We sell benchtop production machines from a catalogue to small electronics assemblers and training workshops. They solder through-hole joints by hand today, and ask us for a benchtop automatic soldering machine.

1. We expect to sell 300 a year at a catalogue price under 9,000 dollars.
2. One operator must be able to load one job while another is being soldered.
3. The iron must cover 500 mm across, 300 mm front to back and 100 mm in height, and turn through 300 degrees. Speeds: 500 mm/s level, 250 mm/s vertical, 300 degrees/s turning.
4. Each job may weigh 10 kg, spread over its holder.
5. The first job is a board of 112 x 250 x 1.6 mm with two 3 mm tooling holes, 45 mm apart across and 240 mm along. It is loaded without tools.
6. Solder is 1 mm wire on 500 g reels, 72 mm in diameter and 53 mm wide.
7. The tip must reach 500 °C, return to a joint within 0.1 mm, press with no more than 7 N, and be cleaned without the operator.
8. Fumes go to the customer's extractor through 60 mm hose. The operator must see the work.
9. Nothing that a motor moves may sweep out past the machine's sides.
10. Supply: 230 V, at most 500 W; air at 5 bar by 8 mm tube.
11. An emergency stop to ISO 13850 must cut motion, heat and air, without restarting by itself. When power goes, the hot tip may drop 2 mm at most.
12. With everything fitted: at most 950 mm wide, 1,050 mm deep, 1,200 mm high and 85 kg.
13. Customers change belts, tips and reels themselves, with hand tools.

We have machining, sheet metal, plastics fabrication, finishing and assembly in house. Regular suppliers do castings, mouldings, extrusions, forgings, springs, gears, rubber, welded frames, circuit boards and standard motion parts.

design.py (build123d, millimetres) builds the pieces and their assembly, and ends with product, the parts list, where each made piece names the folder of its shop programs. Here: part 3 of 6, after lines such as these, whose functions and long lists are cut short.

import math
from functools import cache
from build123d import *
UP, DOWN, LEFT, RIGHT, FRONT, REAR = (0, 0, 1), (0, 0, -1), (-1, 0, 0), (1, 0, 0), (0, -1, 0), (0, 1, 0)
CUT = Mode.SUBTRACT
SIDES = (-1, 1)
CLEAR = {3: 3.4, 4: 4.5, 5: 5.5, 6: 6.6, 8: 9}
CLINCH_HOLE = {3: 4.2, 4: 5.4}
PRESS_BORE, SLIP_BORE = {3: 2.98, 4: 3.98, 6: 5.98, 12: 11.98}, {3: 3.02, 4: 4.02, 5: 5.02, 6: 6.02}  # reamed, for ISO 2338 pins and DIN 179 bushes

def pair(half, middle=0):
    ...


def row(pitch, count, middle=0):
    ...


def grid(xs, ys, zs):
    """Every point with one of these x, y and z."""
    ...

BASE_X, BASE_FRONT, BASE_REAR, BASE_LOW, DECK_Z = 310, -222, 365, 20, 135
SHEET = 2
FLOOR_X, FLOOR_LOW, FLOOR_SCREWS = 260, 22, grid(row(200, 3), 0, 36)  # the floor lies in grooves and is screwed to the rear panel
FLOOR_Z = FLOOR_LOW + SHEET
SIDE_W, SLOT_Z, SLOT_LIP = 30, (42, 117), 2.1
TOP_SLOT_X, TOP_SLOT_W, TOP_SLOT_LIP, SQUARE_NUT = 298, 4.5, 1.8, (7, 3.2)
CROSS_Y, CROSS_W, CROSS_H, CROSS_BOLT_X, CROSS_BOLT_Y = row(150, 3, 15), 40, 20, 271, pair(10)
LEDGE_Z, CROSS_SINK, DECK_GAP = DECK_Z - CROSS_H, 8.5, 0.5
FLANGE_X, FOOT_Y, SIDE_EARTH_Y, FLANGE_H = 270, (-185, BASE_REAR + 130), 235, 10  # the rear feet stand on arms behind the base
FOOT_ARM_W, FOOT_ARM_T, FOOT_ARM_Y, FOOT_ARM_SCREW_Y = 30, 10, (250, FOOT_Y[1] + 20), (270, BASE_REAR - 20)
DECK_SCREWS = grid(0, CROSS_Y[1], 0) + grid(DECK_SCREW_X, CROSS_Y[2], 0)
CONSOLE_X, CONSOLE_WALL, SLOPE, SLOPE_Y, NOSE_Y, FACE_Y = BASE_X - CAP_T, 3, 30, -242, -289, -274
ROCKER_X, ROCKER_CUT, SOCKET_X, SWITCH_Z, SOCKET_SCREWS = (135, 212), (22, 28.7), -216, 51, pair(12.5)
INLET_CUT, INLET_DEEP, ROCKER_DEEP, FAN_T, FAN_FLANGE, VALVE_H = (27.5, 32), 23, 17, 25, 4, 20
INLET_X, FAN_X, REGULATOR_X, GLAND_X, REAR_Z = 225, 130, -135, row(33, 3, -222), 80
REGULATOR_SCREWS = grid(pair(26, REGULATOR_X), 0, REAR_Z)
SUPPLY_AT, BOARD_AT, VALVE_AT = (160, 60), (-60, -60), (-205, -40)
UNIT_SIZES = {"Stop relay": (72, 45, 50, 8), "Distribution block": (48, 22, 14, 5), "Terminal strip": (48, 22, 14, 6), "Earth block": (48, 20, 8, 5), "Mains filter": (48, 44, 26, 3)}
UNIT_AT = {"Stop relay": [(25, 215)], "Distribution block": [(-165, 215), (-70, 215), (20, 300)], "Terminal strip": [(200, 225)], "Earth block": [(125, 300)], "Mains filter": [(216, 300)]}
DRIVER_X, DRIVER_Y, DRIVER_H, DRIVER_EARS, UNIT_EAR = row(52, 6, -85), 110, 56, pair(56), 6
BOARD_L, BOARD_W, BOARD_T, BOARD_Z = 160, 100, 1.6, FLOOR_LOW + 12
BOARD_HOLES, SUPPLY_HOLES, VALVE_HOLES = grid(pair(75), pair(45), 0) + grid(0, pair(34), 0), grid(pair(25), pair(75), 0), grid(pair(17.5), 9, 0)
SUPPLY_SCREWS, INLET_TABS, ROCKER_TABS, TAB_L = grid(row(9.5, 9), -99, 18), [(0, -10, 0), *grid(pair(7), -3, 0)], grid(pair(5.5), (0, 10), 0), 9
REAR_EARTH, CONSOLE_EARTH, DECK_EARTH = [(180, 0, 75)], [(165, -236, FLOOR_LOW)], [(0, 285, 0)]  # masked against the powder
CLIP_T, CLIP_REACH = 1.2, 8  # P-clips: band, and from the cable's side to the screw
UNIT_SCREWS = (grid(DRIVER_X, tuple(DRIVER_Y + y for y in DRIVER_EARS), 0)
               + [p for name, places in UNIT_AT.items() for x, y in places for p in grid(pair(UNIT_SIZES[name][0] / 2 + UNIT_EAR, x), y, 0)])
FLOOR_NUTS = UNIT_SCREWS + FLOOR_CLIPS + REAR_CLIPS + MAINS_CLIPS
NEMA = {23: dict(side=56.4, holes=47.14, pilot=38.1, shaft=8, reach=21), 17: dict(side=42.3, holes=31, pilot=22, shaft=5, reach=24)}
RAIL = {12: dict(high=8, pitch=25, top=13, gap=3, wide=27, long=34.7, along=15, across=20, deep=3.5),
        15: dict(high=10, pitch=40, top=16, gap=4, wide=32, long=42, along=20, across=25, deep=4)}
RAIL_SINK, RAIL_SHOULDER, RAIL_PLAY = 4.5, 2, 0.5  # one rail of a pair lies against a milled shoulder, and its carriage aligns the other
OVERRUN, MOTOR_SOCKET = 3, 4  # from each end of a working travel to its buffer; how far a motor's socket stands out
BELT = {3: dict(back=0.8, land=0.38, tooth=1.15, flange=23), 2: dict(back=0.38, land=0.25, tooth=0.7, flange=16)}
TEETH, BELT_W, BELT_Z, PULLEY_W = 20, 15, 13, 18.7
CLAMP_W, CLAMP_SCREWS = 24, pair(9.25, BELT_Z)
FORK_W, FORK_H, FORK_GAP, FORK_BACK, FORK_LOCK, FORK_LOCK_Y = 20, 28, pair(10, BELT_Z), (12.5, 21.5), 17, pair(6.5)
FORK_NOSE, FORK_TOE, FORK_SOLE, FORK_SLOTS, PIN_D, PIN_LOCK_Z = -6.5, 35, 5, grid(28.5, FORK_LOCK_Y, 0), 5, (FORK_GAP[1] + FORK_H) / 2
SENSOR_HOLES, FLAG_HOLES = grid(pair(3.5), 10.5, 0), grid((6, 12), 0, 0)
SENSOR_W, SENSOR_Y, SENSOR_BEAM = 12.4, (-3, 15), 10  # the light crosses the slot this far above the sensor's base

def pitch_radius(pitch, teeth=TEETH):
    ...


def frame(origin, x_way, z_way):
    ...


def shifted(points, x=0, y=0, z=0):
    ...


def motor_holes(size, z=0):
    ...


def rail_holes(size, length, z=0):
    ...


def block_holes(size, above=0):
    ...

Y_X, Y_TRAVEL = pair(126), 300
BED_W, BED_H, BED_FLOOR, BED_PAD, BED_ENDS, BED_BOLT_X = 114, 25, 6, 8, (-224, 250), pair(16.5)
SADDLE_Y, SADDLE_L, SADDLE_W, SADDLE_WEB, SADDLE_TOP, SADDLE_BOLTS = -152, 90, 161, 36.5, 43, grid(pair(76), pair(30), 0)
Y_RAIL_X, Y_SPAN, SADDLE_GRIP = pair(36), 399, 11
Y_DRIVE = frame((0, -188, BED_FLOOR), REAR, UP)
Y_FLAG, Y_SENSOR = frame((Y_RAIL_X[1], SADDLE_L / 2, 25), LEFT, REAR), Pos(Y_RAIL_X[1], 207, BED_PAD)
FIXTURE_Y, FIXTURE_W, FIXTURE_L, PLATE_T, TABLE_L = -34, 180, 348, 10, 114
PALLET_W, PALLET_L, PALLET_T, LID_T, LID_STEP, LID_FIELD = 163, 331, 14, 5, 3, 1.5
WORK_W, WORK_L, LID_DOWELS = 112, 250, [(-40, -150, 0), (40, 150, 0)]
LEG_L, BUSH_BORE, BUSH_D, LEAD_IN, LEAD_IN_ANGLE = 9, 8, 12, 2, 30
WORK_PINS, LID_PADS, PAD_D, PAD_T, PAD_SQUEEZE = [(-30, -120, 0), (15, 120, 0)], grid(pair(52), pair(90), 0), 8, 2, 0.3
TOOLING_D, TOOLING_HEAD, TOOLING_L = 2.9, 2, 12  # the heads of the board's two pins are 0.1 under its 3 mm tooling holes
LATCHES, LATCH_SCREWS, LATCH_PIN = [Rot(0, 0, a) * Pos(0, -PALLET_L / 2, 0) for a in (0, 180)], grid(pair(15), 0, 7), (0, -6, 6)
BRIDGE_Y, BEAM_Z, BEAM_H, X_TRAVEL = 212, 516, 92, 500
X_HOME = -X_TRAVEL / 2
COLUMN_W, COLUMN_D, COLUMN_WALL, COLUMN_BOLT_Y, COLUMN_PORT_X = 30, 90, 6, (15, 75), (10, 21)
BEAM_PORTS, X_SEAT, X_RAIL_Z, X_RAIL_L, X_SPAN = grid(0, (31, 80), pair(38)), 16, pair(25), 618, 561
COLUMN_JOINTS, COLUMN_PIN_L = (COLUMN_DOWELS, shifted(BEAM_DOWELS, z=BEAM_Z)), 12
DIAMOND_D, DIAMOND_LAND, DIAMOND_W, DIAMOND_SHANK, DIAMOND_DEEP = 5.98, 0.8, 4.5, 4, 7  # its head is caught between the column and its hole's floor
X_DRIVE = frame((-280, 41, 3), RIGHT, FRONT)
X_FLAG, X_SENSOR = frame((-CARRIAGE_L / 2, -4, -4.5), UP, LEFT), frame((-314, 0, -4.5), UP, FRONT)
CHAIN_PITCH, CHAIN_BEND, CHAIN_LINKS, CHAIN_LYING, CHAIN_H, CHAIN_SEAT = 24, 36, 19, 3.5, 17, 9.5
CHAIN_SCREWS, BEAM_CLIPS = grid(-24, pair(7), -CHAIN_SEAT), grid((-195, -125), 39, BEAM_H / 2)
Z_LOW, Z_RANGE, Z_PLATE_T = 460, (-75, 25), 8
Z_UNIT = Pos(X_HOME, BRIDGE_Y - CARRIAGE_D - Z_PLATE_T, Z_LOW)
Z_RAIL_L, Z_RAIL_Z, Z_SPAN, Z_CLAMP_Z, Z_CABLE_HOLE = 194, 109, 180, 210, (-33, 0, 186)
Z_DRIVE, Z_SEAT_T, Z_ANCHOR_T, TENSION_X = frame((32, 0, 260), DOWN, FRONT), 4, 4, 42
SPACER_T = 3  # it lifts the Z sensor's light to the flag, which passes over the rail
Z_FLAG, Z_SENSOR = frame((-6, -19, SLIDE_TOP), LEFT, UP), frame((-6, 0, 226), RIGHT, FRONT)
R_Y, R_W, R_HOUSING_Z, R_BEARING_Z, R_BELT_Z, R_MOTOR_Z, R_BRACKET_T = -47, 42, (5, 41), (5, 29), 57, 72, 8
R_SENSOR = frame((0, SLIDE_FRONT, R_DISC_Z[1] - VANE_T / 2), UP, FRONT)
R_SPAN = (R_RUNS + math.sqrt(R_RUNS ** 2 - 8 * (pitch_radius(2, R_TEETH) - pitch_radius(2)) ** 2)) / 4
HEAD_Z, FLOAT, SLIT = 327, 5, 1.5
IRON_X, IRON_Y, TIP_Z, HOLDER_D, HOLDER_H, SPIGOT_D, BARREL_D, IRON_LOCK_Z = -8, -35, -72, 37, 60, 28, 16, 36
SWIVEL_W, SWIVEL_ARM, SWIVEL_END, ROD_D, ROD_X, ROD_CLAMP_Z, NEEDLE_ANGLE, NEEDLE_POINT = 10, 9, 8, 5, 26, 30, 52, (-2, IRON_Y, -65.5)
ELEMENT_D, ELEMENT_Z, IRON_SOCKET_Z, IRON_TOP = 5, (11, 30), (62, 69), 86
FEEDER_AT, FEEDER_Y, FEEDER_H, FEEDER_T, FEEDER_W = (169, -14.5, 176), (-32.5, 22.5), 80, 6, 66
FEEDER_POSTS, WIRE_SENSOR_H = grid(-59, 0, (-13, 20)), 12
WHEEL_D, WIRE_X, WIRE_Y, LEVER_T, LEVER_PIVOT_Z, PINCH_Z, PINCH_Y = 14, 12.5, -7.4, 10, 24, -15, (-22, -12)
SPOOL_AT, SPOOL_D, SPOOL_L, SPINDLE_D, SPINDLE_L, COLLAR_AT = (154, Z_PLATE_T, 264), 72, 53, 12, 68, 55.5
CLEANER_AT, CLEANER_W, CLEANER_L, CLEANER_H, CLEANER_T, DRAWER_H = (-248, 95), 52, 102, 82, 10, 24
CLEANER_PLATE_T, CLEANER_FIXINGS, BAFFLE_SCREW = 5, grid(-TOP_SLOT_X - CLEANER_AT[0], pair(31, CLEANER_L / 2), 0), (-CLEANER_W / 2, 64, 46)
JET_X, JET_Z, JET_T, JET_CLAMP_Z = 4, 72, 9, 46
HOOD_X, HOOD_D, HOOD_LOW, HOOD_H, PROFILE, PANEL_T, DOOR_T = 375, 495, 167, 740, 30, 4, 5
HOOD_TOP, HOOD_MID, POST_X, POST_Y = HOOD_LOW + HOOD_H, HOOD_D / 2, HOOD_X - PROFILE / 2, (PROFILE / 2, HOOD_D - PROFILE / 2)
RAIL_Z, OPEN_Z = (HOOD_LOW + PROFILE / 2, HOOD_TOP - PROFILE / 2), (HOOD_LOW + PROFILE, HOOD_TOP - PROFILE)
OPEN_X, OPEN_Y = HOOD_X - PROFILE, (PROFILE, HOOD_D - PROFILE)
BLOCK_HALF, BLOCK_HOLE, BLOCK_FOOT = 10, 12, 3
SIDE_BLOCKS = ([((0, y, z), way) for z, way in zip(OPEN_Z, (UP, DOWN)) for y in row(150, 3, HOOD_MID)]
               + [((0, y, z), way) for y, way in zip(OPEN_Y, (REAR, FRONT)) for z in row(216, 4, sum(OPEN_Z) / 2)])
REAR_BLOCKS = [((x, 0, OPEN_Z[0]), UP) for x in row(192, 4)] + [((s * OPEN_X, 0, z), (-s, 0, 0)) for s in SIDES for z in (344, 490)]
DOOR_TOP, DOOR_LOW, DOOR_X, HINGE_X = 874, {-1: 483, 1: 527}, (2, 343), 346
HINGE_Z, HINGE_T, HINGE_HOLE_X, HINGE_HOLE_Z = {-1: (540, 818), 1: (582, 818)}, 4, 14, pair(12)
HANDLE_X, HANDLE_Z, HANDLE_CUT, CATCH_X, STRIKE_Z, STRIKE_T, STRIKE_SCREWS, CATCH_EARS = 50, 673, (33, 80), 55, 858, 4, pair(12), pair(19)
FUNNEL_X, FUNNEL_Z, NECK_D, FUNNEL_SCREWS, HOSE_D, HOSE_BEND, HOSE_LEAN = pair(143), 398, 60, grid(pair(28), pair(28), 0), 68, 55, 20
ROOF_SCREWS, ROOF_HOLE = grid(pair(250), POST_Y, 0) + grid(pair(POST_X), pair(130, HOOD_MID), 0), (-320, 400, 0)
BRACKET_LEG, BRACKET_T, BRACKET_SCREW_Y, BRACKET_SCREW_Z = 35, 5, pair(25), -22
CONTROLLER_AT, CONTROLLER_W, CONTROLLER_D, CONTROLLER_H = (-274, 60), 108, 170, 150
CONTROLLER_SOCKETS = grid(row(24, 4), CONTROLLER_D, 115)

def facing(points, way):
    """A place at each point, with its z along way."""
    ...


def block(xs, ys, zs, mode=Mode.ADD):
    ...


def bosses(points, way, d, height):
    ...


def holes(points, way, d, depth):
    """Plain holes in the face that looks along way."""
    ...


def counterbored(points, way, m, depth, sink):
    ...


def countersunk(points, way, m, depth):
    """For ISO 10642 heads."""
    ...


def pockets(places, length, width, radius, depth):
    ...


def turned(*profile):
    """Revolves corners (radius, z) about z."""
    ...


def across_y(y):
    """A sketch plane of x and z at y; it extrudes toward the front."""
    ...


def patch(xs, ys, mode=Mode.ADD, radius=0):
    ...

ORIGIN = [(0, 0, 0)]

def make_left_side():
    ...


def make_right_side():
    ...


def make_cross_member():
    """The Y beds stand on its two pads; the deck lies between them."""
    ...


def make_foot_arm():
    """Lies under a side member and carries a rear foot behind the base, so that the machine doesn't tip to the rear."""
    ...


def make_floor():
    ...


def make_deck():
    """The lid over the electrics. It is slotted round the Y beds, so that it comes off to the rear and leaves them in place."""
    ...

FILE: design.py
def make_roof():
    with BuildPart() as roof:
        with BuildSketch():
            patch(pair(HOOD_X), (0, HOOD_D), radius=2)
        extrude(amount=PANEL_T)
        holes(ROOF_SCREWS, DOWN, CLEAR[5], PANEL_T)
        holes([ROOF_HOLE], DOWN, 26, PANEL_T)
    return roof.part


def door(end):
    """Drawn as the right one; turned over, it is the left."""
    with BuildPart() as leaf:
        with BuildSketch(Plane.XZ):
            patch(DOOR_X, (DOOR_LOW[end], DOOR_TOP), radius=9)
            with Locations((HANDLE_X, HANDLE_Z)):
                RectangleRounded(*HANDLE_CUT, 7, mode=CUT)
        extrude(amount=DOOR_T / 2, both=True)
        holes([(HINGE_X - HINGE_HOLE_X, DOOR_T / 2, z + d) for z in HINGE_Z[end] for d in HINGE_HOLE_Z], REAR, CLEAR[5], DOOR_T)
        holes(shifted(grid(STRIKE_SCREWS, DOOR_T / 2, STRIKE_Z), CATCH_X), REAR, CLEAR[4], DOOR_T)
    return leaf.part


def make_front_door():
    return door(-1)


def make_rear_door():
    return door(1)


# ================================================================ Bought parts, to their outer sizes
CAP_HEAD, HEX_KEY, NUT = {3: 5.5, 4: 7, 5: 8.5, 6: 10}, {3: 2.5, 4: 3, 5: 4, 6: 5, 8: 6}, {3: (5.5, 2.4), 4: (7, 3.2), 5: (8, 4.7)}
BUTTON_HEAD, LOCK_NUT_H = {3: 5.7, 4: 7.6, 5: 9.5, 8: 14}, {3: 4, 4: 5, 5: 6.2}
WASHER, CLINCH_NUT = {4: (9, 0.8), 5: (10, 1)}, {3: (6.3, 1.5), 4: (7.9, 2)}
SHOULDER = {4: dict(m=3, thread=7, head=7, high=3), 6: dict(m=5, thread=9.5, head=10, high=4.5)}


def hexagon(flats, z, height, mode=Mode.ADD):
    with BuildSketch(Plane.XY.offset(z), mode=Mode.PRIVATE) as sketch:
        RegularPolygon(flats / 2, 6, major_radius=False)
    extrude(sketch.sketch, amount=height, mode=mode)


@cache
def make_standard(code):
    """A screw, nut, washer, pin, magnet or standoff by its name, such as ISO4762 M4x12."""
    kind, size = code.split()
    d, length = (int(v) for v in (size.lstrip("M") + "x0").split("x")[:2])
    shank = [(0, -length), (0.38 * d, -length), (d / 2, 0.12 * d - length)]
    with BuildPart() as part:
        if kind == "ISO4762":
            r = CAP_HEAD[d] / 2
            turned(*shank, (d / 2, 0), (r, 0), (r, 0.9 * d), (r - 0.1 * d, d), (0, d))
            hexagon(HEX_KEY[d], d, -0.55 * d, CUT)
        elif kind == "ISO7380":
            r = BUTTON_HEAD[d] / 2
            turned(*shank, (d / 2, 0), (r, 0), (r, 0.1 * d), (0.8 * r, 0.35 * d), (0.45 * r, 0.55 * d), (0, 0.55 * d))
            hexagon(0.62 * d, 0.55 * d, -0.35 * d, CUT)
        elif kind == "ISO10642":
            turned(*shank, (d / 2, -0.62 * d), (1.12 * d, 0), (0, 0))
            hexagon(0.62 * d, 0, -0.44 * d, CUT)
        elif kind == "ISO4026":
            turned(*shank, (d / 2, 0), (0, 0))
            hexagon(d / 2, 0, -d / 2, CUT)
        elif kind == "ISO10511":
            hexagon(NUT[d][0], 0, NUT[d][1])
            bosses(ORIGIN, UP, 0.9 * NUT[d][0], LOCK_NUT_H[d])
            Hole(d / 2)
        elif kind == "ISO7089":
            bosses(ORIGIN, UP, *WASHER[d])
            Hole(d / 2 + 0.15)
        elif kind == "CLINCH":
            bosses(ORIGIN, UP, *CLINCH_NUT[d])
            bosses(ORIGIN, DOWN, CLINCH_HOLE[d], 0.9)
            Hole(d / 2)
        elif kind == "MAGNET":
            bosses(ORIGIN, UP, d, length)
        elif kind == "ISO2338":
            bosses(ORIGIN, UP, d, length)
            chamfer(part.edges().filter_by(GeomType.CIRCLE), 0.1 * d)
        else:
            turned((d / 2, 0), (2.1, 0), (2.1, length), (d / 2, length))
    return part.part


def make_ring(bore, outside, width):
    with BuildPart() as ring:
        turned((bore / 2, 0), (outside / 2, 0), (outside / 2, width), (bore / 2, width))
        chamfer(ring.edges().filter_by(GeomType.CIRCLE), 0.25)
    return ring.part


def make_stud_rubber(d, height, m, stud):
    with BuildPart() as rubber:
        turned((0, -stud), (m / 2, -stud), (m / 2, 0), (d / 2, 0), (d / 2, 0.9 * height), (0.42 * d, height), (0, height))
    return rubber.part


def make_shoulder_screw(d, length):
    m, thread, head, high = SHOULDER[d].values()
    with BuildPart() as screw:
        turned((0, -length - thread), (m / 2, -length - thread), (m / 2, -length), (d / 2 - 0.015, -length), (d / 2 - 0.015, 0), (head / 2, 0), (head / 2, high), (0, high))
        hexagon(d / 2, high, -high / 2, CUT)
    return screw.part


def clip_eye(d):
    """The middle of a P-clip's loop, from its screw; the cable runs along y."""
    return (-d / 2 - CLIP_REACH, 0, d / 2 + CLIP_T)


def make_p_clip(d):
    x, _, z = clip_eye(d)
    with BuildPart() as clip:
        with BuildSketch(Plane.XZ):
            patch((x, 5), (0, 2 * CLIP_T))
            with Locations((x, z)):
                Circle(z)
                Circle(d / 2, mode=CUT)
        extrude(amount=5, both=True)
        Hole(2.2)
    return clip.part


def make_hose_clip():
    r = NECK_D / 2 + 1
    with BuildPart() as clip:
        turned((r, 5), (r + 0.8, 5), (r + 0.8, 14), (r, 14))
        block((r + 0.3, r + 9), pair(8), (4.5, 14.5))
        bosses([(r + 5, 8, 9.5)], REAR, 7, 6)
    return clip.part


def make_cover_post(height):
    with BuildPart() as post:
        hexagon(5.5, 0, height)
        bosses(ORIGIN, DOWN, 3, 6)
        holes([(0, 0, height)], UP, 3, 8)
    return post.part


def make_square_nut():
    with BuildPart() as nut:
        block(pair(SQUARE_NUT[0] / 2), pair(SQUARE_NUT[0] / 2), (-SQUARE_NUT[1], 0))
        Hole(2)
    return nut.part


def make_knob():
    with BuildPart() as knob:
        turned((0, -6), (2, -6), (2, 0), (4, 0), (3.5, 6), (7, 8), (7, 11), (6, 12), (0, 12))
    return knob.part


def make_locating_pin(diamond):
    """Its shank points up and its tapered head down. The diamond's lands look along x."""
    r = BUSH_BORE / 2 - 0.01
    with BuildPart() as pin:
        turned((0, -LEG_L), (r - 2, -LEG_L), (r, -3), (r, 0), (3, 0), (3, 9.5), (2.5, 10), (0, 10))
        if diamond:
            with BuildSketch():
                Circle(BUSH_BORE)
                Polygon((r + 1, 0), (0, r - 0.5), (-r - 1, 0), (0, 0.5 - r), align=None, mode=CUT)
            extrude(amount=-LEG_L, mode=CUT)
    return pin.part


def make_tooling_pin():
    """Its head ends at z = 0. The shank is pressed in until its step lies under the board's seat."""
    r, shank, lead = TOOLING_D / 2, 3 / 2, 0.3
    with BuildPart() as pin:
        turned((0, 0), (r - lead, 0), (r, lead), (r, TOOLING_HEAD), (shank, TOOLING_HEAD), (shank, TOOLING_L - lead), (shank - lead, TOOLING_L), (0, TOOLING_L))
    return pin.part

def make_column_diamond_pin():
    """Its round shank stands on z = 0. The head is relieved along x, toward the joint's other pin, and bears on two lands."""
    r, shank, lead = DIAMOND_D / 2, DIAMOND_SHANK / 2, 0.6
    with BuildPart() as pin:
        turned((0, 0), (shank - lead, 0), (shank, lead), (shank, COLUMN_WALL), (r, COLUMN_WALL), (r, COLUMN_PIN_L - 2 * lead), (r - lead, COLUMN_PIN_L), (0, COLUMN_PIN_L))
        with BuildSketch(Plane.XY.offset(COLUMN_WALL)):
            Circle(DIAMOND_D)
            Polygon(*[(side * x / 2, side * y) for side in SIDES for x, y in ((DIAMOND_LAND, -r), (DIAMOND_W, 0), (DIAMOND_LAND, r))], align=None, mode=CUT)
        extrude(amount=COLUMN_PIN_L, mode=CUT)
    return pin.part


def make_lid_pad():
    with BuildPart() as pad:
        bosses(ORIGIN, DOWN, PAD_D, PAD_T)
    return pad.part


def make_hammer_nut(m):
    with BuildPart() as nut:
        turned((m / 2, -4.2), (6.2, -4.2), (8, -2.4), (8, 0), (3.85, 0), (3.85, 1.6), (m / 2, 1.6))
        block(pair(3.9), pair(9), (-5, 2), Mode.INTERSECT)
    return nut.part


def make_panel_nut(d, flats, height):
    with BuildPart() as nut:
        hexagon(flats, 0, height)
        Hole(d / 2)
    return nut.part


def make_motor(size, length):
    """The flange lies on z = 0, the shaft points up."""
    nema = NEMA[size]
    with BuildPart() as motor:
        block(pair(nema["side"] / 2), pair(nema["side"] / 2), (-length, 0))
        chamfer(motor.edges().filter_by(Axis.Z), 4)
        bosses(ORIGIN, UP, nema["pilot"], 1.6)
        block((0, nema["side"] / 2 + MOTOR_SOCKET), pair(8), (-length, 8 - length))  # keyed socket
        Hole(nema["shaft"] / 2 + 0.1)
        if size == 23:
            holes(motor_holes(size), UP, 5.1, 5)
            for x, y, _ in motor_holes(size):
                block((0.8 * x, 1.3 * x), (0.8 * y, 1.3 * y), (-length, -5), CUT)
        else:
            holes(motor_holes(size), UP, 3, 4.5)
    return motor.part


def make_motor_shaft(size, behind):
    r, reach = NEMA[size]["shaft"] / 2, NEMA[size]["reach"]
    with BuildPart() as shaft:
        turned((0, -behind), (r, -behind), (r, reach - 0.4), (r - 0.4, reach), (0, reach))
        block(pair(r), (-r, 0.5 - r), (3, reach), CUT)
    return shaft.part


def rail_section(size, play):
    w, h = size / 2 + play, RAIL[size]["high"]
    with BuildSketch(Plane.YZ) as section:
        Polygon((0, 0), (w, 0), (w, 0.45 * h), (w - 1, 0.58 * h), (w - 1, 0.68 * h), (w, 0.8 * h), (w, h + play), (0, h + play), align=None)
        mirror(about=Plane.YZ)
    return section.sketch


def make_rail(size, length):
    with BuildPart() as rail:
        extrude(rail_section(size, 0), amount=length / 2 - 0.2, both=True)
        counterbored(rail_holes(size, length, RAIL[size]["high"]), UP, 3, RAIL[size]["high"], RAIL_SINK)
    return rail.part


def make_rail_block(size):
    rail = RAIL[size]
    with BuildPart() as runner:
        block(pair(0.32 * rail["long"]), pair(rail["wide"] / 2), (rail["gap"], rail["top"]))
        block(pair(rail["long"] / 2), pair(rail["wide"] / 2 - 0.4), (rail["gap"], rail["top"] - 0.5))
        extrude(rail_section(size, 0.1), amount=rail["long"], both=True, mode=CUT)
        holes(block_holes(size), UP, 3, rail["deep"])
    return runner.part


def set_screw_mouth(bore, hub, width=PULLEY_W, **_):
    return (0, -bore / 2 - 4, BELT_Z - (width + hub) / 2)


def make_pulley(pitch, bore, hub=0, width=PULLEY_W, teeth=TEETH):
    """Drawn at its height over the drive's seat. Only the small ones have flanges."""
    belt, (low, high) = BELT[pitch], pair(width / 2, BELT_Z)
    r = pitch_radius(pitch, teeth) - belt["land"]
    with BuildPart() as pulley:
        with BuildSketch(Plane.XY.offset(low)):
            Circle(r)
            with PolarLocations(r, teeth, 180 / teeth):
                Polygon((0.1, -0.36 * pitch), (0.1, 0.36 * pitch), (-belt["tooth"] - 0.1, 0.17 * pitch), (-belt["tooth"] - 0.1, -0.17 * pitch), align=None, mode=CUT)
        extrude(amount=width)
        if teeth == TEETH:
            bosses(grid(0, 0, (low, high - 1.2)), UP, belt["flange"], 1.2)
        if hub:
            bosses([(0, 0, low)], DOWN, bore + 8, hub)
            holes([set_screw_mouth(bore, hub, width)], FRONT, 3, 5)
        Hole(bore / 2)
    return pulley.part


def make_idler_bearings():
    """Two shielded ball bearings on a sleeve."""
    low, high = FORK_GAP
    with BuildPart() as core:
        bosses([(0, 0, low + 0.05)], UP, 6.8, high - low - 0.1)
        bosses(grid(0, 0, (low + 1, high - 5)), UP, 9, 4)
        Hole(SLIP_BORE[PIN_D] / 2)
    return core.part


def make_belt(pitch, span, width=BELT_W, teeth=TEETH):
    """Round the motor's pulley at the origin, and one of this many teeth at the span."""
    belt, small, large = BELT[pitch], pitch_radius(pitch), pitch_radius(pitch, teeth)
    leaves = math.acos((large - small) / span)
    wrap, run = leaves * small, span * math.sin(leaves)
    half = wrap + run + (math.pi - leaves) * large

    def spot(along, inside):
        side, along = (1, along) if along < half else (-1, 2 * half - along)
        angle, share = min(along, wrap) / small + max(along - wrap - run, 0) / large, min(max((along - wrap) / run, 0), 1)
        r = small + share * (large - small) - inside
        return (share * span - r * math.cos(angle), -side * r * math.sin(angle))
    count = round(2 * half / pitch)
    tooth = [(-0.32, belt["land"]), (-0.15, belt["land"] + belt["tooth"]), (0.15, belt["land"] + belt["tooth"]), (0.32, belt["land"])]
    inner = Wire.make_polygon([spot((k + 0.5 + u) * 2 * half / count, depth) for k in range(count) for u, depth in tooth])
    corners = [spot(along, -belt["back"]) for along in (2 * half - wrap, 0, wrap, wrap + run, half, 2 * half - wrap - run)]
    with BuildLine() as back:
        for k in (0, 3):
            ThreePointArc(*corners[k:k + 3])
            Line(corners[k - 1], corners[k])
    with BuildPart() as loop:
        extrude(Face(back.wire(), [inner]), amount=width, dir=UP, clean=False)
    return loop.part


def make_belt_clamp(pitch):
    """Toothed plate, drawn where it grips the belt's run."""
    land = BELT[pitch]["land"] - pitch_radius(pitch)
    with BuildPart() as clamp:
        block(pair(CLAMP_W / 2), (land, land + 5), pair(CLAMP_W / 2, BELT_Z))
        with Locations(*grid(row(pitch, CLAMP_W // pitch), land, BELT_Z)):
            Box(0.66 * pitch, 2 * BELT[pitch]["tooth"] + 0.1, BELT_W + 0.2, mode=CUT)
        holes(grid(0, land, CLAMP_SCREWS), FRONT, 3, 5)
    return clamp.part


def make_sensor():
    with BuildPart() as sensor:
        block(pair(SENSOR_W / 2), SENSOR_Y, (0, 3))
        block(pair(SENSOR_W / 2), pair(3), (0, SENSOR_BEAM + 4))
        block(pair(2.5), pair(3), (4.5, SENSOR_BEAM + 4), CUT)
        block(pair(SENSOR_W / 2), (3, 7), (0, 4.5))  # keyed socket
        holes(SENSOR_HOLES, DOWN, CLEAR[3], 3)
    return sensor.part


def make_wire_sensor():
    """The wire turns a small wheel in it. When the feed runs and no pulses come, the wire is out, slips or is jammed."""
    with BuildPart() as sensor:
        block(pair(7), pair(9), (0, WIRE_SENSOR_H))
        bosses(ORIGIN, DOWN, 5, 4)
        holes([(0, 0, WIRE_SENSOR_H)], UP, 5, 5)
        Hole(1.2)
    return sensor.part


def chain_joint(x, pins):
    """The cheeks at one end of a link: inner ones with pins, or outer ones with holes."""
    half = CHAIN_H / 2
    for side in SIDES:
        y = side * (12.8 if pins else 15)
        bosses([(x, y, 0)], (0, side, 0), CHAIN_H, 2)
        block((x, x - 9 if pins else x + 9), (y, y + 2 * side), pair(half))
        if pins:
            bosses([(x, y, 0)], (0, side, 0), 5, 4.2)
        else:
            holes([(x, y, 0)], (0, -side, 0), 5.2, 2)


def make_chain_link():
    with BuildPart() as link:
        block((8.8, CHAIN_PITCH - 8.8), pair(17), pair(CHAIN_H / 2))
        block((0, CHAIN_PITCH), pair(12.8), pair(CHAIN_H / 2 - 1.5), CUT)
        block((0, CHAIN_PITCH), (12.4, 12.8), (0, CHAIN_H), CUT)  # the crossbar snaps open here
        chain_joint(0, False)
        chain_joint(CHAIN_PITCH, True)
    return link.part


def make_chain_end(pins):
    way = -1 if pins else 1
    with BuildPart() as end:
        block((8.8 * way, 30 * way), pair(17), (-CHAIN_SEAT, CHAIN_H / 2))
        block((0, 30 * way), pair(12.8), (2 - CHAIN_SEAT, CHAIN_H), CUT)
        chain_joint(0, pins)
        holes([(-way * x, y, z) for x, y, z in CHAIN_SCREWS], DOWN, CLEAR[3], 2)
    return end.part


def make_latch_base():
    with BuildPart() as base:
        block(pair(20), (-1.5, 0), (1, 13))
        for side in SIDES:
            block((side * 5.2, side * 6.7), (-9, 0), (2, 10))
        bosses(shifted([LATCH_PIN], -6), RIGHT, 2, 12)
        holes(LATCH_SCREWS, REAR, CLEAR[3], 1.5)
    return base.part


def make_latch_hook():
    catch = PALLET_T + LID_STEP
    with BuildPart() as hook:
        with BuildSketch(Plane.YZ):
            Polygon((2.5, catch), (2.5, catch + 0.5), (-1, catch + 2.5), (-6, catch + 2.5), (-9, 7), (-9, 3), (-15, -1), (-15, -5.5), (-13, -5.5), (-12, -2), (-3.2, 3), (-3.2, catch), align=None)
            with Locations(LATCH_PIN[1:]):
                Circle(1.05, mode=CUT)
        extrude(amount=5, both=True)
    return hook.part


def make_workpiece():
    with BuildPart() as board:
        with BuildSketch():
            RectangleRounded(WORK_W, WORK_L, 6)
        extrude(amount=BOARD_T)
        holes(WORK_PINS, DOWN, SLIP_BORE[3], BOARD_T)  # tooling holes
    return board.part


def make_iron():
    """The barrel: the cartridge plugs into its nose, and the lead into the GX16 socket on its top."""
    low, high = IRON_SOCKET_Z
    with BuildPart() as iron:
        turned((0, -32), (5, -32), (5, -22), (6, -22), (6, 0), (7.97, 0), (7.97, HOLDER_H), (9, HOLDER_H), (9, low), (8, low), (8, high), (0, high))
        holes([(0, 0, -32)], DOWN, ELEMENT_D, 31)
    return iron.part


def make_heater_plug():
    low, high = IRON_SOCKET_Z
    with BuildPart() as plug:
        turned((8, low), (9.3, low), (9.3, high + 3), (8.5, high + 3), (8.5, IRON_TOP - 1), (7.5, IRON_TOP), (0, IRON_TOP), (0, high), (8, high))
    return plug.part


def make_tip():
    (low, high), r = ELEMENT_Z, ELEMENT_D / 2
    with BuildPart() as tip:
        turned((0, 0), (0.6, 0), (1.2, 7), (3.25, 10), (3.25, 18), (4.25, 18), (4.25, high), (r, high), (r, low), (0, low))
    return tip.part


def make_heater_element():
    """Swaged into the tip's copper, without a gap."""
    with BuildPart() as element:
        bosses([(0, 0, ELEMENT_Z[0])], UP, ELEMENT_D, ELEMENT_Z[1] - ELEMENT_Z[0])
    return element.part


def make_cartridge_stem():
    """A thin stainless tube, which keeps the tip's heat from the barrel and ends in the contacts."""
    low, r = ELEMENT_Z[1], ELEMENT_D / 2 - 0.02
    with BuildPart() as stem:
        turned((4, low), (4.25, low), (4.25, low + 10), (r, low + 10), (r, low + 40), (r - 0.25, low + 40), (r - 0.25, low + 9.75), (4, low + 9.75))
    return stem.part


def make_tip_sleeve():
    with BuildPart() as sleeve:
        turned((3.35, -55), (5, -55), (5.5, -54), (5.5, -38), (8.5, -36), (8.5, -24), (7, -22.5), (5, -22.5), (5, -33), (4.35, -33), (4.35, -54), (3.35, -54))
    return sleeve.part


def make_needle():
    with BuildPart() as needle:
        turned((0.6, 0), (0.9, 0), (0.9, 10), (2.2, 12), (2.2, 19), (ROD_D / 2, 20), (ROD_D / 2, 59), (4, 59), (4, 70), (3, 72), (0.6, 72))
    return needle.part


def make_spool():
    r, bore = SPOOL_D / 2, SPINDLE_D / 2 + 0.15
    with BuildPart() as spool:
        turned((bore, 0), (r, 0), (r, 3), (14, 3), (14, SPOOL_L - 4), (r, SPOOL_L - 4), (r, SPOOL_L), (r - 2, SPOOL_L), (r - 2, SPOOL_L - 1.5), (12, SPOOL_L - 1.5), (12, SPOOL_L), (bore, SPOOL_L))
    return spool.part


def make_fitting():
    with BuildPart() as fitting:
        turned((1.25, -4), (2.5, -4), (2.5, 0), (4.5, 0), (4.5, 12), (3.2, 12), (3.2, 13.5), (4.5, 13.5), (4.5, 15), (2, 15), (2, 2), (1.25, 2))
    return fitting.part


def make_button():
    with BuildPart() as button:
        turned((0, -30), (8, -30), (8, -16), (9.5, -16), (9.5, 0), (11, 0), (11, 1), (10, 2), (7.6, 2), (7.6, 1), (7.2, 1), (7.2, 2.3), (0, 2.3))
    return button.part


def make_stop_collar():
    with BuildPart() as collar:
        turned((0, -18), (11, -18), (11, 0), (23, 0), (23, 2), (19, 4), (17.5, 25), (16, 25), (16, 11), (0, 11))
        block(pair(9), pair(23), (14, 25), CUT)  # leaves a guard wing on each side
    return collar.part


def make_stop_head():
    with BuildPart() as head:
        turned((0, 11), (9, 11), (9, 18), (15, 18), (15, 30), (0, 30))
        fillet(head.edges().filter_by(GeomType.CIRCLE).sort_by(Axis.Z)[-1], 6)
    return head.part


def make_stop_contacts():
    with BuildPart() as contacts:
        bosses(ORIGIN, UP, 29, 16)
        block(pair(19), pair(10), (16, 42))
        holes(ORIGIN, DOWN, 22, 16)
    return contacts.part


def make_snap_body(width, height, panel, deep, mouth, tabs):
    """A rim, a body for a cut-out of this width and height, a sprung barb at each end, and 6.3 x 0.8 tabs at the back."""
    with BuildPart() as body:
        block(pair(width / 2 - 0.1), pair(height / 2 - 0.1), (-deep, 0))
        block(pair(width / 2 + 1.5), pair(height / 2 + 1.3), (0, 2.2))
        for side in SIDES:
            edge = side * (height / 2 - 0.1)
            block(pair(width), (edge - side, edge - 2.2 * side), (-deep, -0.5), CUT)
            with BuildSketch(Plane.YZ):
                Polygon((edge, -panel), (edge + 0.6 * side, -panel), (edge, -panel - 6), align=None)
            extrude(amount=4, both=True)
        block(*mouth, CUT)
        for x, y, _ in tabs:
            block(pair(3.15, x), pair(0.4, y), (-deep - TAB_L, -deep))
    return body.part


def make_rocker():
    with BuildPart() as rocker:
        with BuildSketch(Plane.YZ):
            Polygon((-11, 0), (11, 0), (11, 3), (0, 3.5), (-11, 6), align=None)
        extrude(amount=9.5, both=True)
    return rocker.part


def make_socket_shell():
    with BuildPart() as shell:
        with BuildSketch():
            RectangleRounded(31, 12.5, 1.5)
        extrude(amount=1)
        block(pair(8.5), pair(5), (-10, 0))
        holes(grid(SOCKET_SCREWS, 0, 0), DOWN, 3.2, 1)
    return shell.part


def make_socket_insert():
    with BuildPart() as insert:
        with BuildSketch(Plane.XY.offset(1)) as face:
            Polygon((-7.5, -4), (7.5, -4), (9, 4), (-9, 4), align=None)
            fillet(face.vertices(), 2)
            with Locations(*grid(row(2.77, 5), 1.4, 0), *grid(row(2.77, 4), -1.4, 0)):
                Circle(0.55, mode=CUT)
        extrude(amount=6)
    return insert.part


def make_supply():
    with BuildPart() as supply:
        block(pair(57.5), pair(107.5), (0, 30))
        block(pair(50), (-107.5, -90), (8, 30), CUT)
        holes([(0, 45, 30)], UP, 56, 1)
        holes(SUPPLY_HOLES, DOWN, 4, 5)
    return supply.part


def make_supply_terminals():
    with BuildPart() as barrier:
        block(pair(43.5), (-106, -92), (8, 24))
        for x, y, z in SUPPLY_SCREWS:
            block(pair(4, x), pair(7, y - 2), (z, 24), CUT)
    return barrier.part


def make_grommet(hole, wall):
    r = hole / 2
    with BuildPart() as grommet:
        turned((r - 2, 2), (r + 1.5, 2), (r + 1.5, 0), (r, 0), (r, -wall), (r + 0.8, -wall), (r, -wall - 3), (r - 2, -wall - 3))
    return grommet.part


def make_driver():
    with BuildPart() as driver:
        block(pair(17), pair(61), (0, 3))
        block(pair(17), pair(50), (0, DRIVER_H))
        for y in pair(26):
            block((2, 14), pair(20, y), (DRIVER_H, DRIVER_H + 10))
        with Locations(*grid(-17, row(10, 9), 8 + DRIVER_H / 2)):
            Box(14, 6, DRIVER_H, mode=CUT)
        holes(grid(0, DRIVER_EARS, 0), DOWN, CLEAR[4], 3)
    return driver.part


def terminal_row(name, side):
    length, width, height, count = UNIT_SIZES[name]
    return grid(row((length - 8) / count, count), side * (width / 2 - 5), height + 4)


def make_eared_unit(name, terminals=True):
    """Relay, mains filter or terminal block on a foot with two ears."""
    length, width, height, _ = UNIT_SIZES[name]
    with BuildPart() as unit:
        block(pair(length / 2 + 2 * UNIT_EAR), pair(8), (0, 3))
        block(pair(length / 2), pair(width / 2), (0, height))
        if terminals:
            add(make_terminals(name))
        holes(grid(pair(length / 2 + UNIT_EAR), 0, 0), DOWN, CLEAR[4], 3)
    return unit.part


def make_terminals(name):
    """A plate with a row of terminals along each side."""
    length, width, height, _ = UNIT_SIZES[name]
    with BuildPart() as plate:
        block(pair(length / 2 - 1), pair(width / 2 - 1), (height, height + 2))
        bosses(terminal_row(name, -1) + terminal_row(name, 1), DOWN, 5, 2)
    return plate.part


def make_earth_tag():
    with BuildPart() as tag:
        bosses(ORIGIN, UP, 9, 1)
        block((0, 16), pair(2), (0, 1))
        block((8, 16), pair(2), (0, 4))
        Hole(2.15)
    return tag.part


def make_valve():
    with BuildPart() as valve:
        block((-27, 34), pair(13.5), (0, VALVE_H))
        block((34, 60), (-13.5, 30), (0, VALVE_H))
        holes([(0, 13.5, 9)], REAR, 4, 27)
        holes(VALVE_HOLES, DOWN, 3.3, VALVE_H)
    return valve.part


def make_regulator():
    with BuildPart() as regulator:
        block(pair(32), (0, 4), pair(10))
        block(pair(20), (0, 40), pair(16))
        bosses([(0, 21, 16)], UP, 28, 30)
        bosses([(0, 21, -16)], DOWN, 30, 40)
        bosses([(0, 40, 0)], REAR, 30, 12)
        bosses([(20, 21, 0)], RIGHT, 14, 18)
        holes([(38, 21, 0)], RIGHT, 8, 40)  # 8 mm supply tube
        holes(ORIGIN, FRONT, 4, 21)
        holes(shifted(REGULATOR_SCREWS, -REGULATOR_X, 0, -REAR_Z), FRONT, 4, 4)
    return regulator.part


def make_fan_frame():
    with BuildPart() as fan:
        with BuildSketch(Plane.XY, Plane.XY.offset(FAN_T - FAN_FLANGE)):
            RectangleRounded(60, 60, 4)
        extrude(amount=FAN_FLANGE)
        bosses(ORIGIN, UP, 59, FAN_T)
        holes(ORIGIN, DOWN, 57, FAN_T)
        block(pair(29), pair(2), (0, 3))
        bosses(ORIGIN, UP, 26, 3)
        bosses(ORIGIN, UP, 6, FAN_T - 4)
        holes(grid(pair(25), pair(25), 0), DOWN, 4.3, FAN_T)
    return fan.part


def make_fan_rotor():
    with BuildPart() as rotor:
        bosses([(0, 0, 3.2)], UP, 26, FAN_T - 5)
        with Locations((0, 0, 13)), PolarLocations(19, 7):
            Box(16, 12, 1, rotation=(35, 0, 0))
        Hole(3.05)
    return rotor.part


def make_gland():
    with BuildPart() as gland:
        turned((0, -9), (10, -9), (10, 0), (12, 0), (12, 18), (9, 24), (0, 24))
        hexagon(24.5, 0, 4)
        Hole(6.5)
    return gland.part


def make_slot_strip(length):
    with BuildPart() as strip:
        with BuildSketch(Plane.XZ):
            Polygon((0.3, 0), (1.1, 0), (1.1, 3.3), (4.5, 3.3), (4.5, 3.8), (SLOT_LIP, 4.5), (SLOT_LIP, 4.05), (0.3, 4.05), align=None)
            mirror(about=Plane.XZ)
        extrude(amount=-length)
    return strip.part


def make_top_strip(length):
    edge = TOP_SLOT_W / 2 - 0.05
    with BuildPart() as strip:
        with BuildSketch(Plane.XZ):
            Polygon((0, -0.2), (edge, -0.2), (edge, -TOP_SLOT_LIP), (edge + 0.45, -TOP_SLOT_LIP), (edge - 0.25, -4.2), (edge - 0.7, -4.2), (edge - 0.7, -1), (0, -1), align=None)
            mirror(about=Plane.YZ)
        extrude(amount=length, dir=REAR)
    return strip.part


def make_panel_block():
    """Screwed to a nut in the slot; the panel is screwed to its side."""
    with BuildPart() as holder:
        block(pair(11), pair(BLOCK_HALF), (0, 20))
        block(pair(8.5), (-BLOCK_HALF, BLOCK_HALF - 5), (BLOCK_FOOT, 20), CUT)
        holes(ORIGIN, DOWN, CLEAR[5], BLOCK_FOOT)
        holes([(0, BLOCK_HALF, BLOCK_HOLE)], REAR, 5, 5)
    return holder.part


def make_hinge_leaf(side):
    """The pin lies on z. The leaf at -x has the pin and the outer knuckles."""
    with BuildPart() as leaf:
        with BuildSketch(across_y(HINGE_T)):
            patch((side * 4.2, side * 24), pair(19), radius=2)
        extrude(amount=HINGE_T)
        for low, high in ([(-19, -6.4), (6.4, 19)] if side < 0 else [(-6.3, 6.3)]):
            bosses([(0, 0, low)], UP, 7.8, high - low)
            block((0, side * 7), (0, HINGE_T - 0.2), (low, high))
        if side < 0:
            Cylinder(2, 38)
        else:
            Hole(2.05)
        countersunk(grid(side * HINGE_HOLE_X, 0, HINGE_HOLE_Z), FRONT, 5, HINGE_T)
    return leaf.part


def make_handle():
    width, height = (v - 0.3 for v in HANDLE_CUT)
    with BuildPart() as handle:
        with BuildSketch():
            RectangleRounded(48, 100, 5)
        extrude(amount=2.5)
        chamfer(handle.edges().group_by(Axis.Z)[-1], 1.2)
        with BuildSketch():
            RectangleRounded(width, height, 7)
        extrude(amount=-16)
        with BuildSketch(Plane.XZ):
            Polygon((-width / 2 - 0.6, -DOOR_T), (width / 2 + 0.6, -DOOR_T), (width / 2, -DOOR_T - 4), (-width / 2, -DOOR_T - 4), align=None)
        extrude(amount=6, both=True)
        pockets([Pos(0, 0, 2.5)], width - 2.4, height - 2.4, 5.8, 17.3)
    return handle.part


def make_catch():
    with BuildPart() as catch:
        block(pair(26), pair(6.5), (-PANEL_T, 0))
        block(pair(13), pair(PROFILE / 2 - DOOR_T - STRIKE_T), (-14, 0))
        holes(grid(CATCH_EARS, 0, 0), UP, CLEAR[5], PANEL_T)
    return catch.part


def make_strike():
    with BuildPart() as strike:
        with BuildSketch(Plane.XZ) as face:
            Polygon((-26, 13), (-21, -9), (21, -9), (26, 13), align=None)
            fillet(face.vertices(), 2)
        extrude(amount=STRIKE_T / 2, both=True)
        holes(grid(STRIKE_SCREWS, STRIKE_T / 2, 0), REAR, 4, STRIKE_T)
    return strike.part


def make_funnel():
    r = NECK_D / 2
    with BuildPart() as funnel:
        turned((r, 36), (r, 0), (47, 0), (47, -9), (r, -9), (r, -30), (60, -55), (78, -85), (80, -98), (86, -98), (86, -100), (78, -100), (76, -85.5), (58.5, -56.5), (r - 2, -31), (r - 2, 36))
        holes(FUNNEL_SCREWS, UP, 4, 9)
    return funnel.part


def corrugated(length, cuff=0):
    r, count = NECK_D / 2, int((length - cuff) // 11)
    with BuildPart() as run:
        turned((r, length), (r, 0), (r + 1, 0), *[(HOSE_D / 2 if k % 2 else r + 1, cuff + (length - cuff) * k / (2 * count)) for k in range(0 if cuff else 1, 2 * count + 1)])
    return run.part


def make_hose(lean, yaw, lying):
    """Its cuff is pushed over the funnel's neck along z; it climbs behind the hood at a lean, and lies on the roof."""
    rise = (HOOD_TOP + PANEL_T + HOSE_D / 2 - FUNNEL_Z) / math.cos(math.radians(lean)) - 2 * HOSE_BEND
    place = Location()
    with BuildPart() as hose:
        for length, cuff, twist in ((41, 19, 0), (rise, 0, yaw)):
            add(place * corrugated(length, cuff))
            place = place * Pos(0, 0, length) * Rot(0, 0, twist)
            with BuildSketch(Plane(place)):
                Circle(NECK_D / 2 + 2.5)
                Circle(NECK_D / 2 - 0.2, mode=CUT)
            revolve(axis=(place * Pos(0, -HOSE_BEND, 0)).x_axis, revolution_arc=90)
            place = place * Pos(0, -HOSE_BEND, HOSE_BEND) * Rot(90, 0, 0)
        add(place * corrugated(lying))
    return hose.part


def make_controller():
    with BuildPart() as case:
        block(pair(CONTROLLER_W / 2), (3, CONTROLLER_D), (4, CONTROLLER_H))
        fillet(case.edges().filter_by(Axis.Y), 3)
        bosses(grid(pair(40), (20, CONTROLLER_D - 20), 0), UP, 14, 4)
        bosses(CONTROLLER_SOCKETS, REAR, 16, 18)
        for side in SIDES:
            block((side * (CONTROLLER_W / 2 - 0.8), side * CONTROLLER_W), pair(1.5, 92), (0, CONTROLLER_H), CUT)
    return case.part


def make_controller_front():
    with BuildPart() as front:
        block(pair(CONTROLLER_W / 2), (0, 3), (4, CONTROLLER_H))
        fillet(front.edges().filter_by(Axis.Y), 3)
        block(pair(32), (0, 1), (112, 138), CUT)  # display and keys
        bosses(grid(row(22, 3), 0, 103), FRONT, 9, 1.5)
    return front.part


# ================================================================ Assembly
PLACES, STANDARD = {}, {}


def copies(name, piece, places):
    """Copies of a piece; their places are kept for the bodies and the order of assembly."""
    PLACES[name] = places if isinstance(places, list) else [places]
    return [place * piece for place in PLACES[name]]


def fixings(name, code, places):
    STANDARD[name] = code
    return copies(name, make_standard(code), places)


def each(frames, places):
    """These places in each of the frames."""
    frames, places = (v if isinstance(v, list) else [v] for v in (frames, places))
    return [outer * inner for outer in frames for inner in places]


def both_sides(points, way=1):
    """Places at the right-hand points and at their mirror images, left first, facing outward (or inward, with -1)."""
    return [place for side in SIDES for place in facing([(side * x, y, z) for x, y, z in points], (side * way, 0, 0))]


if __name__ == "__main__":
    HERE, QUARTER_TURN, HALF_TURN = Location(), Rot(0, 0, 90), Rot(0, 0, 180)
    UNITS = [Pos(x, 0, DECK_Z) for x in Y_X]
    SADDLES = each(UNITS, Pos(0, SADDLE_Y, 0))
    FIXTURES = each(UNITS, Pos(0, FIXTURE_Y, SADDLE_TOP + PLATE_T))
    PALLETS = each(FIXTURES, Pos(0, 0, PLATE_T))
    LIDS = each(PALLETS, Pos(0, 0, PALLET_T))
    BRIDGE = Pos(0, BRIDGE_Y, BEAM_Z)
    COLUMNS = [Pos(-BASE_X, BRIDGE_Y + COLUMN_D / 2, 0) * HALF_TURN, Pos(BASE_X, BRIDGE_Y + COLUMN_D / 2, 0)]
    DIAMOND_SEATS, DOWEL_SEATS = ([Pos(side * (BASE_X + COLUMN_WALL), BRIDGE_Y, 0) * frame(pins[k], Vector(pins[1]) - Vector(pins[0]), (-side, 0, 0))
                                   for side in SIDES for pins in COLUMN_JOINTS] for k in (0, 1))
    CARRIAGE = BRIDGE * Pos(X_HOME, 0, 0)
    R_AXIS = Z_UNIT * Pos(0, R_Y, 0)
    R_DRIVE, R_WHEEL = R_AXIS * frame((0, -R_SPAN, R_BELT_Z + BELT_Z), REAR, DOWN), R_AXIS * Pos(0, 0, R_BELT_Z - BELT_Z)
    R_MOTOR = R_AXIS * frame((0, -R_SPAN, R_MOTOR_Z), REAR, DOWN)
    HEAD = R_AXIS * Pos(0, 0, HEAD_Z - Z_LOW)
    IRON = HEAD * Pos(IRON_X, IRON_Y, 0)
    NEEDLE = HEAD * Pos(*NEEDLE_POINT) * Rot(0, 90 - NEEDLE_ANGLE, 0)
    SLANT = math.radians(NEEDLE_ANGLE)
    NEEDLE_GRIP = NEEDLE * Pos(0, 0, (ROD_X + SWIVEL_ARM * (1 - math.sin(SLANT)) - NEEDLE_POINT[0]) / math.cos(SLANT))
    ROD_FOOT = Pos((NEEDLE_GRIP * Pos(SWIVEL_ARM, 0, 0)).position) * Pos(-SWIVEL_ARM, SWIVEL_W, 0)
    ROD_TOP = HEAD * Pos(ROD_X, IRON_Y + SWIVEL_W, ROD_CLAMP_Z) * HALF_TURN
    FEEDER = Z_UNIT * Pos(*FEEDER_AT)
    FEED_AXIS = FEEDER * frame((0, 0, 0), UP, RIGHT)
    FEED_MOTOR = FEED_AXIS * Pos(0, 0, -FEEDER_T)
    ROLLER = FEEDER * frame((WIRE_X, -WHEEL_D, 0), UP, RIGHT)
    SPINDLE = Z_UNIT * frame(SPOOL_AT, RIGHT, FRONT)
    CLEANER = Pos(*CLEANER_AT, DECK_Z + CLEANER_PLATE_T)
    JET = CLEANER * Pos(JET_X, -SWIVEL_W / 2, JET_Z)
    JET_CLAMP = CLEANER * Pos(JET_X, -SWIVEL_W / 2, JET_CLAMP_Z) * HALF_TURN
    SWIVELS = [ROD_TOP, ROD_FOOT, NEEDLE_GRIP, JET_CLAMP]
    BACK = Pos(0, BASE_REAR + SHEET, 0)
    # The belt drives, always in the order Y1, Y2, X, Z
    DRIVES = [*each(UNITS, Y_DRIVE), BRIDGE * X_DRIVE, Z_UNIT * Z_DRIVE]
    IDLERS = [drive * Pos(span, 0, 0) for drive, span in zip(DRIVES, (Y_SPAN, Y_SPAN, X_SPAN, Z_SPAN))]
    GRIP_AT = (SADDLE_Y - Y_DRIVE.position.Y, SADDLE_Y - Y_DRIVE.position.Y, X_HOME - X_DRIVE.position.X, Z_DRIVE.position.Z - Z_CLAMP_Z)
    GRIPS = [drive * Pos(along, 0, 0) for drive, along in zip(DRIVES, GRIP_AT)]
    MOTORS, Z_MOTOR = each(DRIVES[:3], Pos(0, 0, -BED_FLOOR)), DRIVES[3] * Pos(0, 0, -Z_SEAT_T)
    SENSORS = [*each(UNITS, Y_SENSOR), BRIDGE * X_SENSOR, Z_UNIT * Z_SENSOR * Pos(0, 0, SPACER_T), Z_UNIT * R_SENSOR]
    FLAGS = [*each(SADDLES, Y_FLAG), CARRIAGE * X_FLAG, Z_UNIT * Z_FLAG]
    FORKS = IDLERS[:2] + IDLERS[3:]

    # Where an earth tag lies on bare metal, under its toothed washer: on rear panel, console, deck and both sides; and how thick each is there
    EARTHS = [*facing(shifted(REAR_EARTH, y=BASE_REAR), FRONT), *facing(shifted(CONSOLE_EARTH, z=CONSOLE_WALL), UP),
              *facing(shifted(DECK_EARTH, z=DECK_Z - SHEET), DOWN), *[frame((x, SIDE_EARTH_Y, BASE_LOW + FLANGE_H), (-x, 0, 0), UP) for x in pair(FLANGE_X)]]
    EARTH_BOLTS = [place * frame((0, 0, -wall), RIGHT, DOWN) for place, wall in zip(EARTHS, (SHEET, CONSOLE_WALL, SHEET, FLANGE_H, FLANGE_H))]
    CLIP_SIZES = {"Floor clip": 6, "Mains clip": 9, "Loom clip": 12, "Beam clip": 14, "Heater clip": 5, "Post clip": 10}
    # The doors: front left, front right, rear left, rear right
    DOORS = [(side, end) for end in SIDES for side in SIDES]

    def on_door(side, end, x, inward, z):
        return (side * x, HOOD_MID + end * (HOOD_MID - inward), z)

    def on_doors(xs, inward, heights, way=1):
        return [place for side, end in DOORS for place in facing([on_door(side, end, x, inward, z) for x in xs for z in heights(end)], (0, end * way, 0))]

    def hinge_holes(end):
        return [z + d for z in HINGE_Z[end] for d in HINGE_HOLE_Z]

    HINGES = [frame(on_door(side, end, HINGE_X, -HINGE_T, z), (-side, 0, 0), (0, 0, side * end)) for side, end in DOORS for z in HINGE_Z[end]]
    LEAVES = [Pos(*on_door(side, end, 0, DOOR_T / 2, 0)) * Rot(0, 0, 90 - 90 * side) for side, end in DOORS]
    CATCHES = [Pos(*on_door(side, end, CATCH_X, PROFILE / 2, OPEN_Z[1])) for side, end in DOORS]
    PANEL_BLOCKS = ([frame((side * POST_X, y, z), Vector(side, 0, 0).cross(Vector(way)), way) for side in SIDES for (_, y, z), way in SIDE_BLOCKS]
                    + [frame((x, POST_Y[1], z), Vector(REAR).cross(Vector(way)), way) for (x, _, z), way in REAR_BLOCKS])
    FUNNELS = facing(grid(FUNNEL_X, POST_Y[1] + BLOCK_HALF, FUNNEL_Z), REAR)
    BRACKETS = each(COLUMNS, Pos(COLUMN_W, 0, HOOD_LOW))
    # Points on the profiles' faces where a screw meets a hammer nut; x runs along the slot
    ROOF_SLOTS = [frame((x, y, HOOD_TOP), RIGHT if y in POST_Y else REAR, UP) for x, y, _ in ROOF_SCREWS]
    CATCH_SLOTS = each(CATCHES, facing(grid(CATCH_EARS, 0, 0), DOWN))
    BRACKET_SLOTS = each(BRACKETS, [frame((POST_X - BASE_X - COLUMN_W, y, 0), REAR, DOWN) for y in BRACKET_SCREW_Y])
    HINGE_SLOTS = each(on_doors([POST_X], 0, hinge_holes), Rot(0, 0, 90))
    CLIP_SLOTS = [frame((-OPEN_X, POST_Y[1], z), UP, RIGHT) for z in (290, 690)]
    COLUMN_SLOTS = both_sides(shifted(grid(BASE_X, COLUMN_BOLT_Y, SLOT_Z), y=BRIDGE_Y))
    SIDE_RAILS, CROSS_RAILS = facing(grid(pair(POST_X), HOOD_MID, RAIL_Z), REAR), facing(grid(0, POST_Y, RAIL_Z)[1:], RIGHT)

    def on_floor(name):
        return [Pos(*at, FLOOR_Z) for at in UNIT_AT[name]]

    def rail_ends(half):
        return facing([(0, 0, half + SLOT_LIP)], UP) + facing([(0, 0, -half - SLOT_LIP)], DOWN)

    assembly = Compound(children=[
        *copies("Left side", make_left_side(), Pos(-BASE_X, 0, 0)),  # Left side
        *copies("Right side", make_right_side(), Pos(BASE_X, 0, 0)),  # Right side
        *copies("Cross member", make_cross_member(), [Pos(0, y, LEDGE_Z) for y in CROSS_Y]),  # Cross member
        *fixings("Cross bolt", "ISO4762 M6x20", each(PLACES["Cross member"], facing(grid(pair(CROSS_BOLT_X), CROSS_BOLT_Y, CROSS_H - CROSS_SINK), UP))),  # Cross bolt
        *copies("Floor", make_floor(), Pos(0, 0, FLOOR_LOW)),  # Floor
        *fixings("Floor nut", "CLINCH M4", facing(shifted(FLOOR_NUTS, z=FLOOR_LOW), DOWN) + facing(shifted(FLOOR_SCREWS, y=BASE_REAR - SHEET), FRONT)),  # Floor nut
        *fixings("Floor screw", "ISO7380 M4x8", each(BACK, facing(FLOOR_SCREWS, REAR))),  # Floor screw
        *copies("Foot", make_stud_rubber(40, BASE_LOW, 8, 23), facing(grid(pair(FLANGE_X), FOOT_Y[0], BASE_LOW), DOWN)),  # Foot
        *copies("Foot arm", make_foot_arm(), [Pos(x, 0, BASE_LOW) for x in pair(FLANGE_X)]),  # Foot arm
        *fixings("Foot arm screw", "ISO10642 M5x20", each(PLACES["Foot arm"], facing(grid(0, FOOT_ARM_SCREW_Y, -FOOT_ARM_T), DOWN))),  # Foot arm screw
        *copies("Rear foot", make_stud_rubber(40, BASE_LOW - FOOT_ARM_T, 8, FOOT_ARM_T), each(PLACES["Foot arm"], facing(grid(0, FOOT_Y[1], -FOOT_ARM_T), DOWN))),  # Rear foot
        *copies("Deck", make_deck(), Pos(0, 0, DECK_Z)),  # Deck
        *fixings("Deck screw", "ISO7380 M4x10", facing(shifted(DECK_SCREWS, z=DECK_Z), UP)),  # Deck screw
        *copies("Long slot strip", make_slot_strip(402), [Pos(side * BASE_X, BASE_FRONT, SLOT_Z[0]) * Rot(0, 90 + 90 * side, 0) for side in SIDES]),  # Long slot strip
        *copies("Short slot strip", make_slot_strip(162), [Pos(side * BASE_X, BASE_FRONT, SLOT_Z[1]) * Rot(0, 90 + 90 * side, 0) for side in SIDES]),  # Short slot strip
        *copies("Long top strip", make_top_strip(156), facing(grid(pair(TOP_SLOT_X), BASE_FRONT, DECK_Z), UP)),  # Long top strip
        *copies("Short top strip", make_top_strip(60), facing(grid(pair(TOP_SLOT_X), -18, DECK_Z), UP)),  # Short top strip

        *copies("Power supply", make_supply(), Pos(*SUPPLY_AT, FLOOR_Z) * HALF_TURN),  # Power supply
        *copies("Supply terminals", make_supply_terminals(), PLACES["Power supply"]),  # Supply terminals
        *fixings("Supply screw", "ISO7380 M4x6", facing(shifted(SUPPLY_HOLES, *SUPPLY_AT, FLOOR_LOW), DOWN)),  # Supply screw
        *copies("Stepper driver", make_driver(), [Pos(x, DRIVER_Y, FLOOR_Z) for x in DRIVER_X]),  # Stepper driver
        *copies("Stop relay", make_eared_unit("Stop relay"), on_floor("Stop relay")),  # Stop relay
        *copies("Distribution block", make_eared_unit("Distribution block"), on_floor("Distribution block")),  # Distribution block
        *copies("Terminal strip", make_eared_unit("Terminal strip"), on_floor("Terminal strip")),  # Terminal strip
        *copies("Earth block", make_eared_unit("Earth block"), on_floor("Earth block")),  # Earth block
        *copies("Mains filter", make_eared_unit("Mains filter", terminals=False), on_floor("Mains filter")),  # Mains filter
        *copies("Filter terminals", make_terminals("Mains filter"), PLACES["Mains filter"]),  # Filter terminals
        *fixings("Unit screw", "ISO7380 M4x8", facing(shifted(UNIT_SCREWS, z=FLOOR_Z + 3), UP)),  # Unit screw
        *copies("Earth tag", make_earth_tag(), EARTHS),  # Earth tag
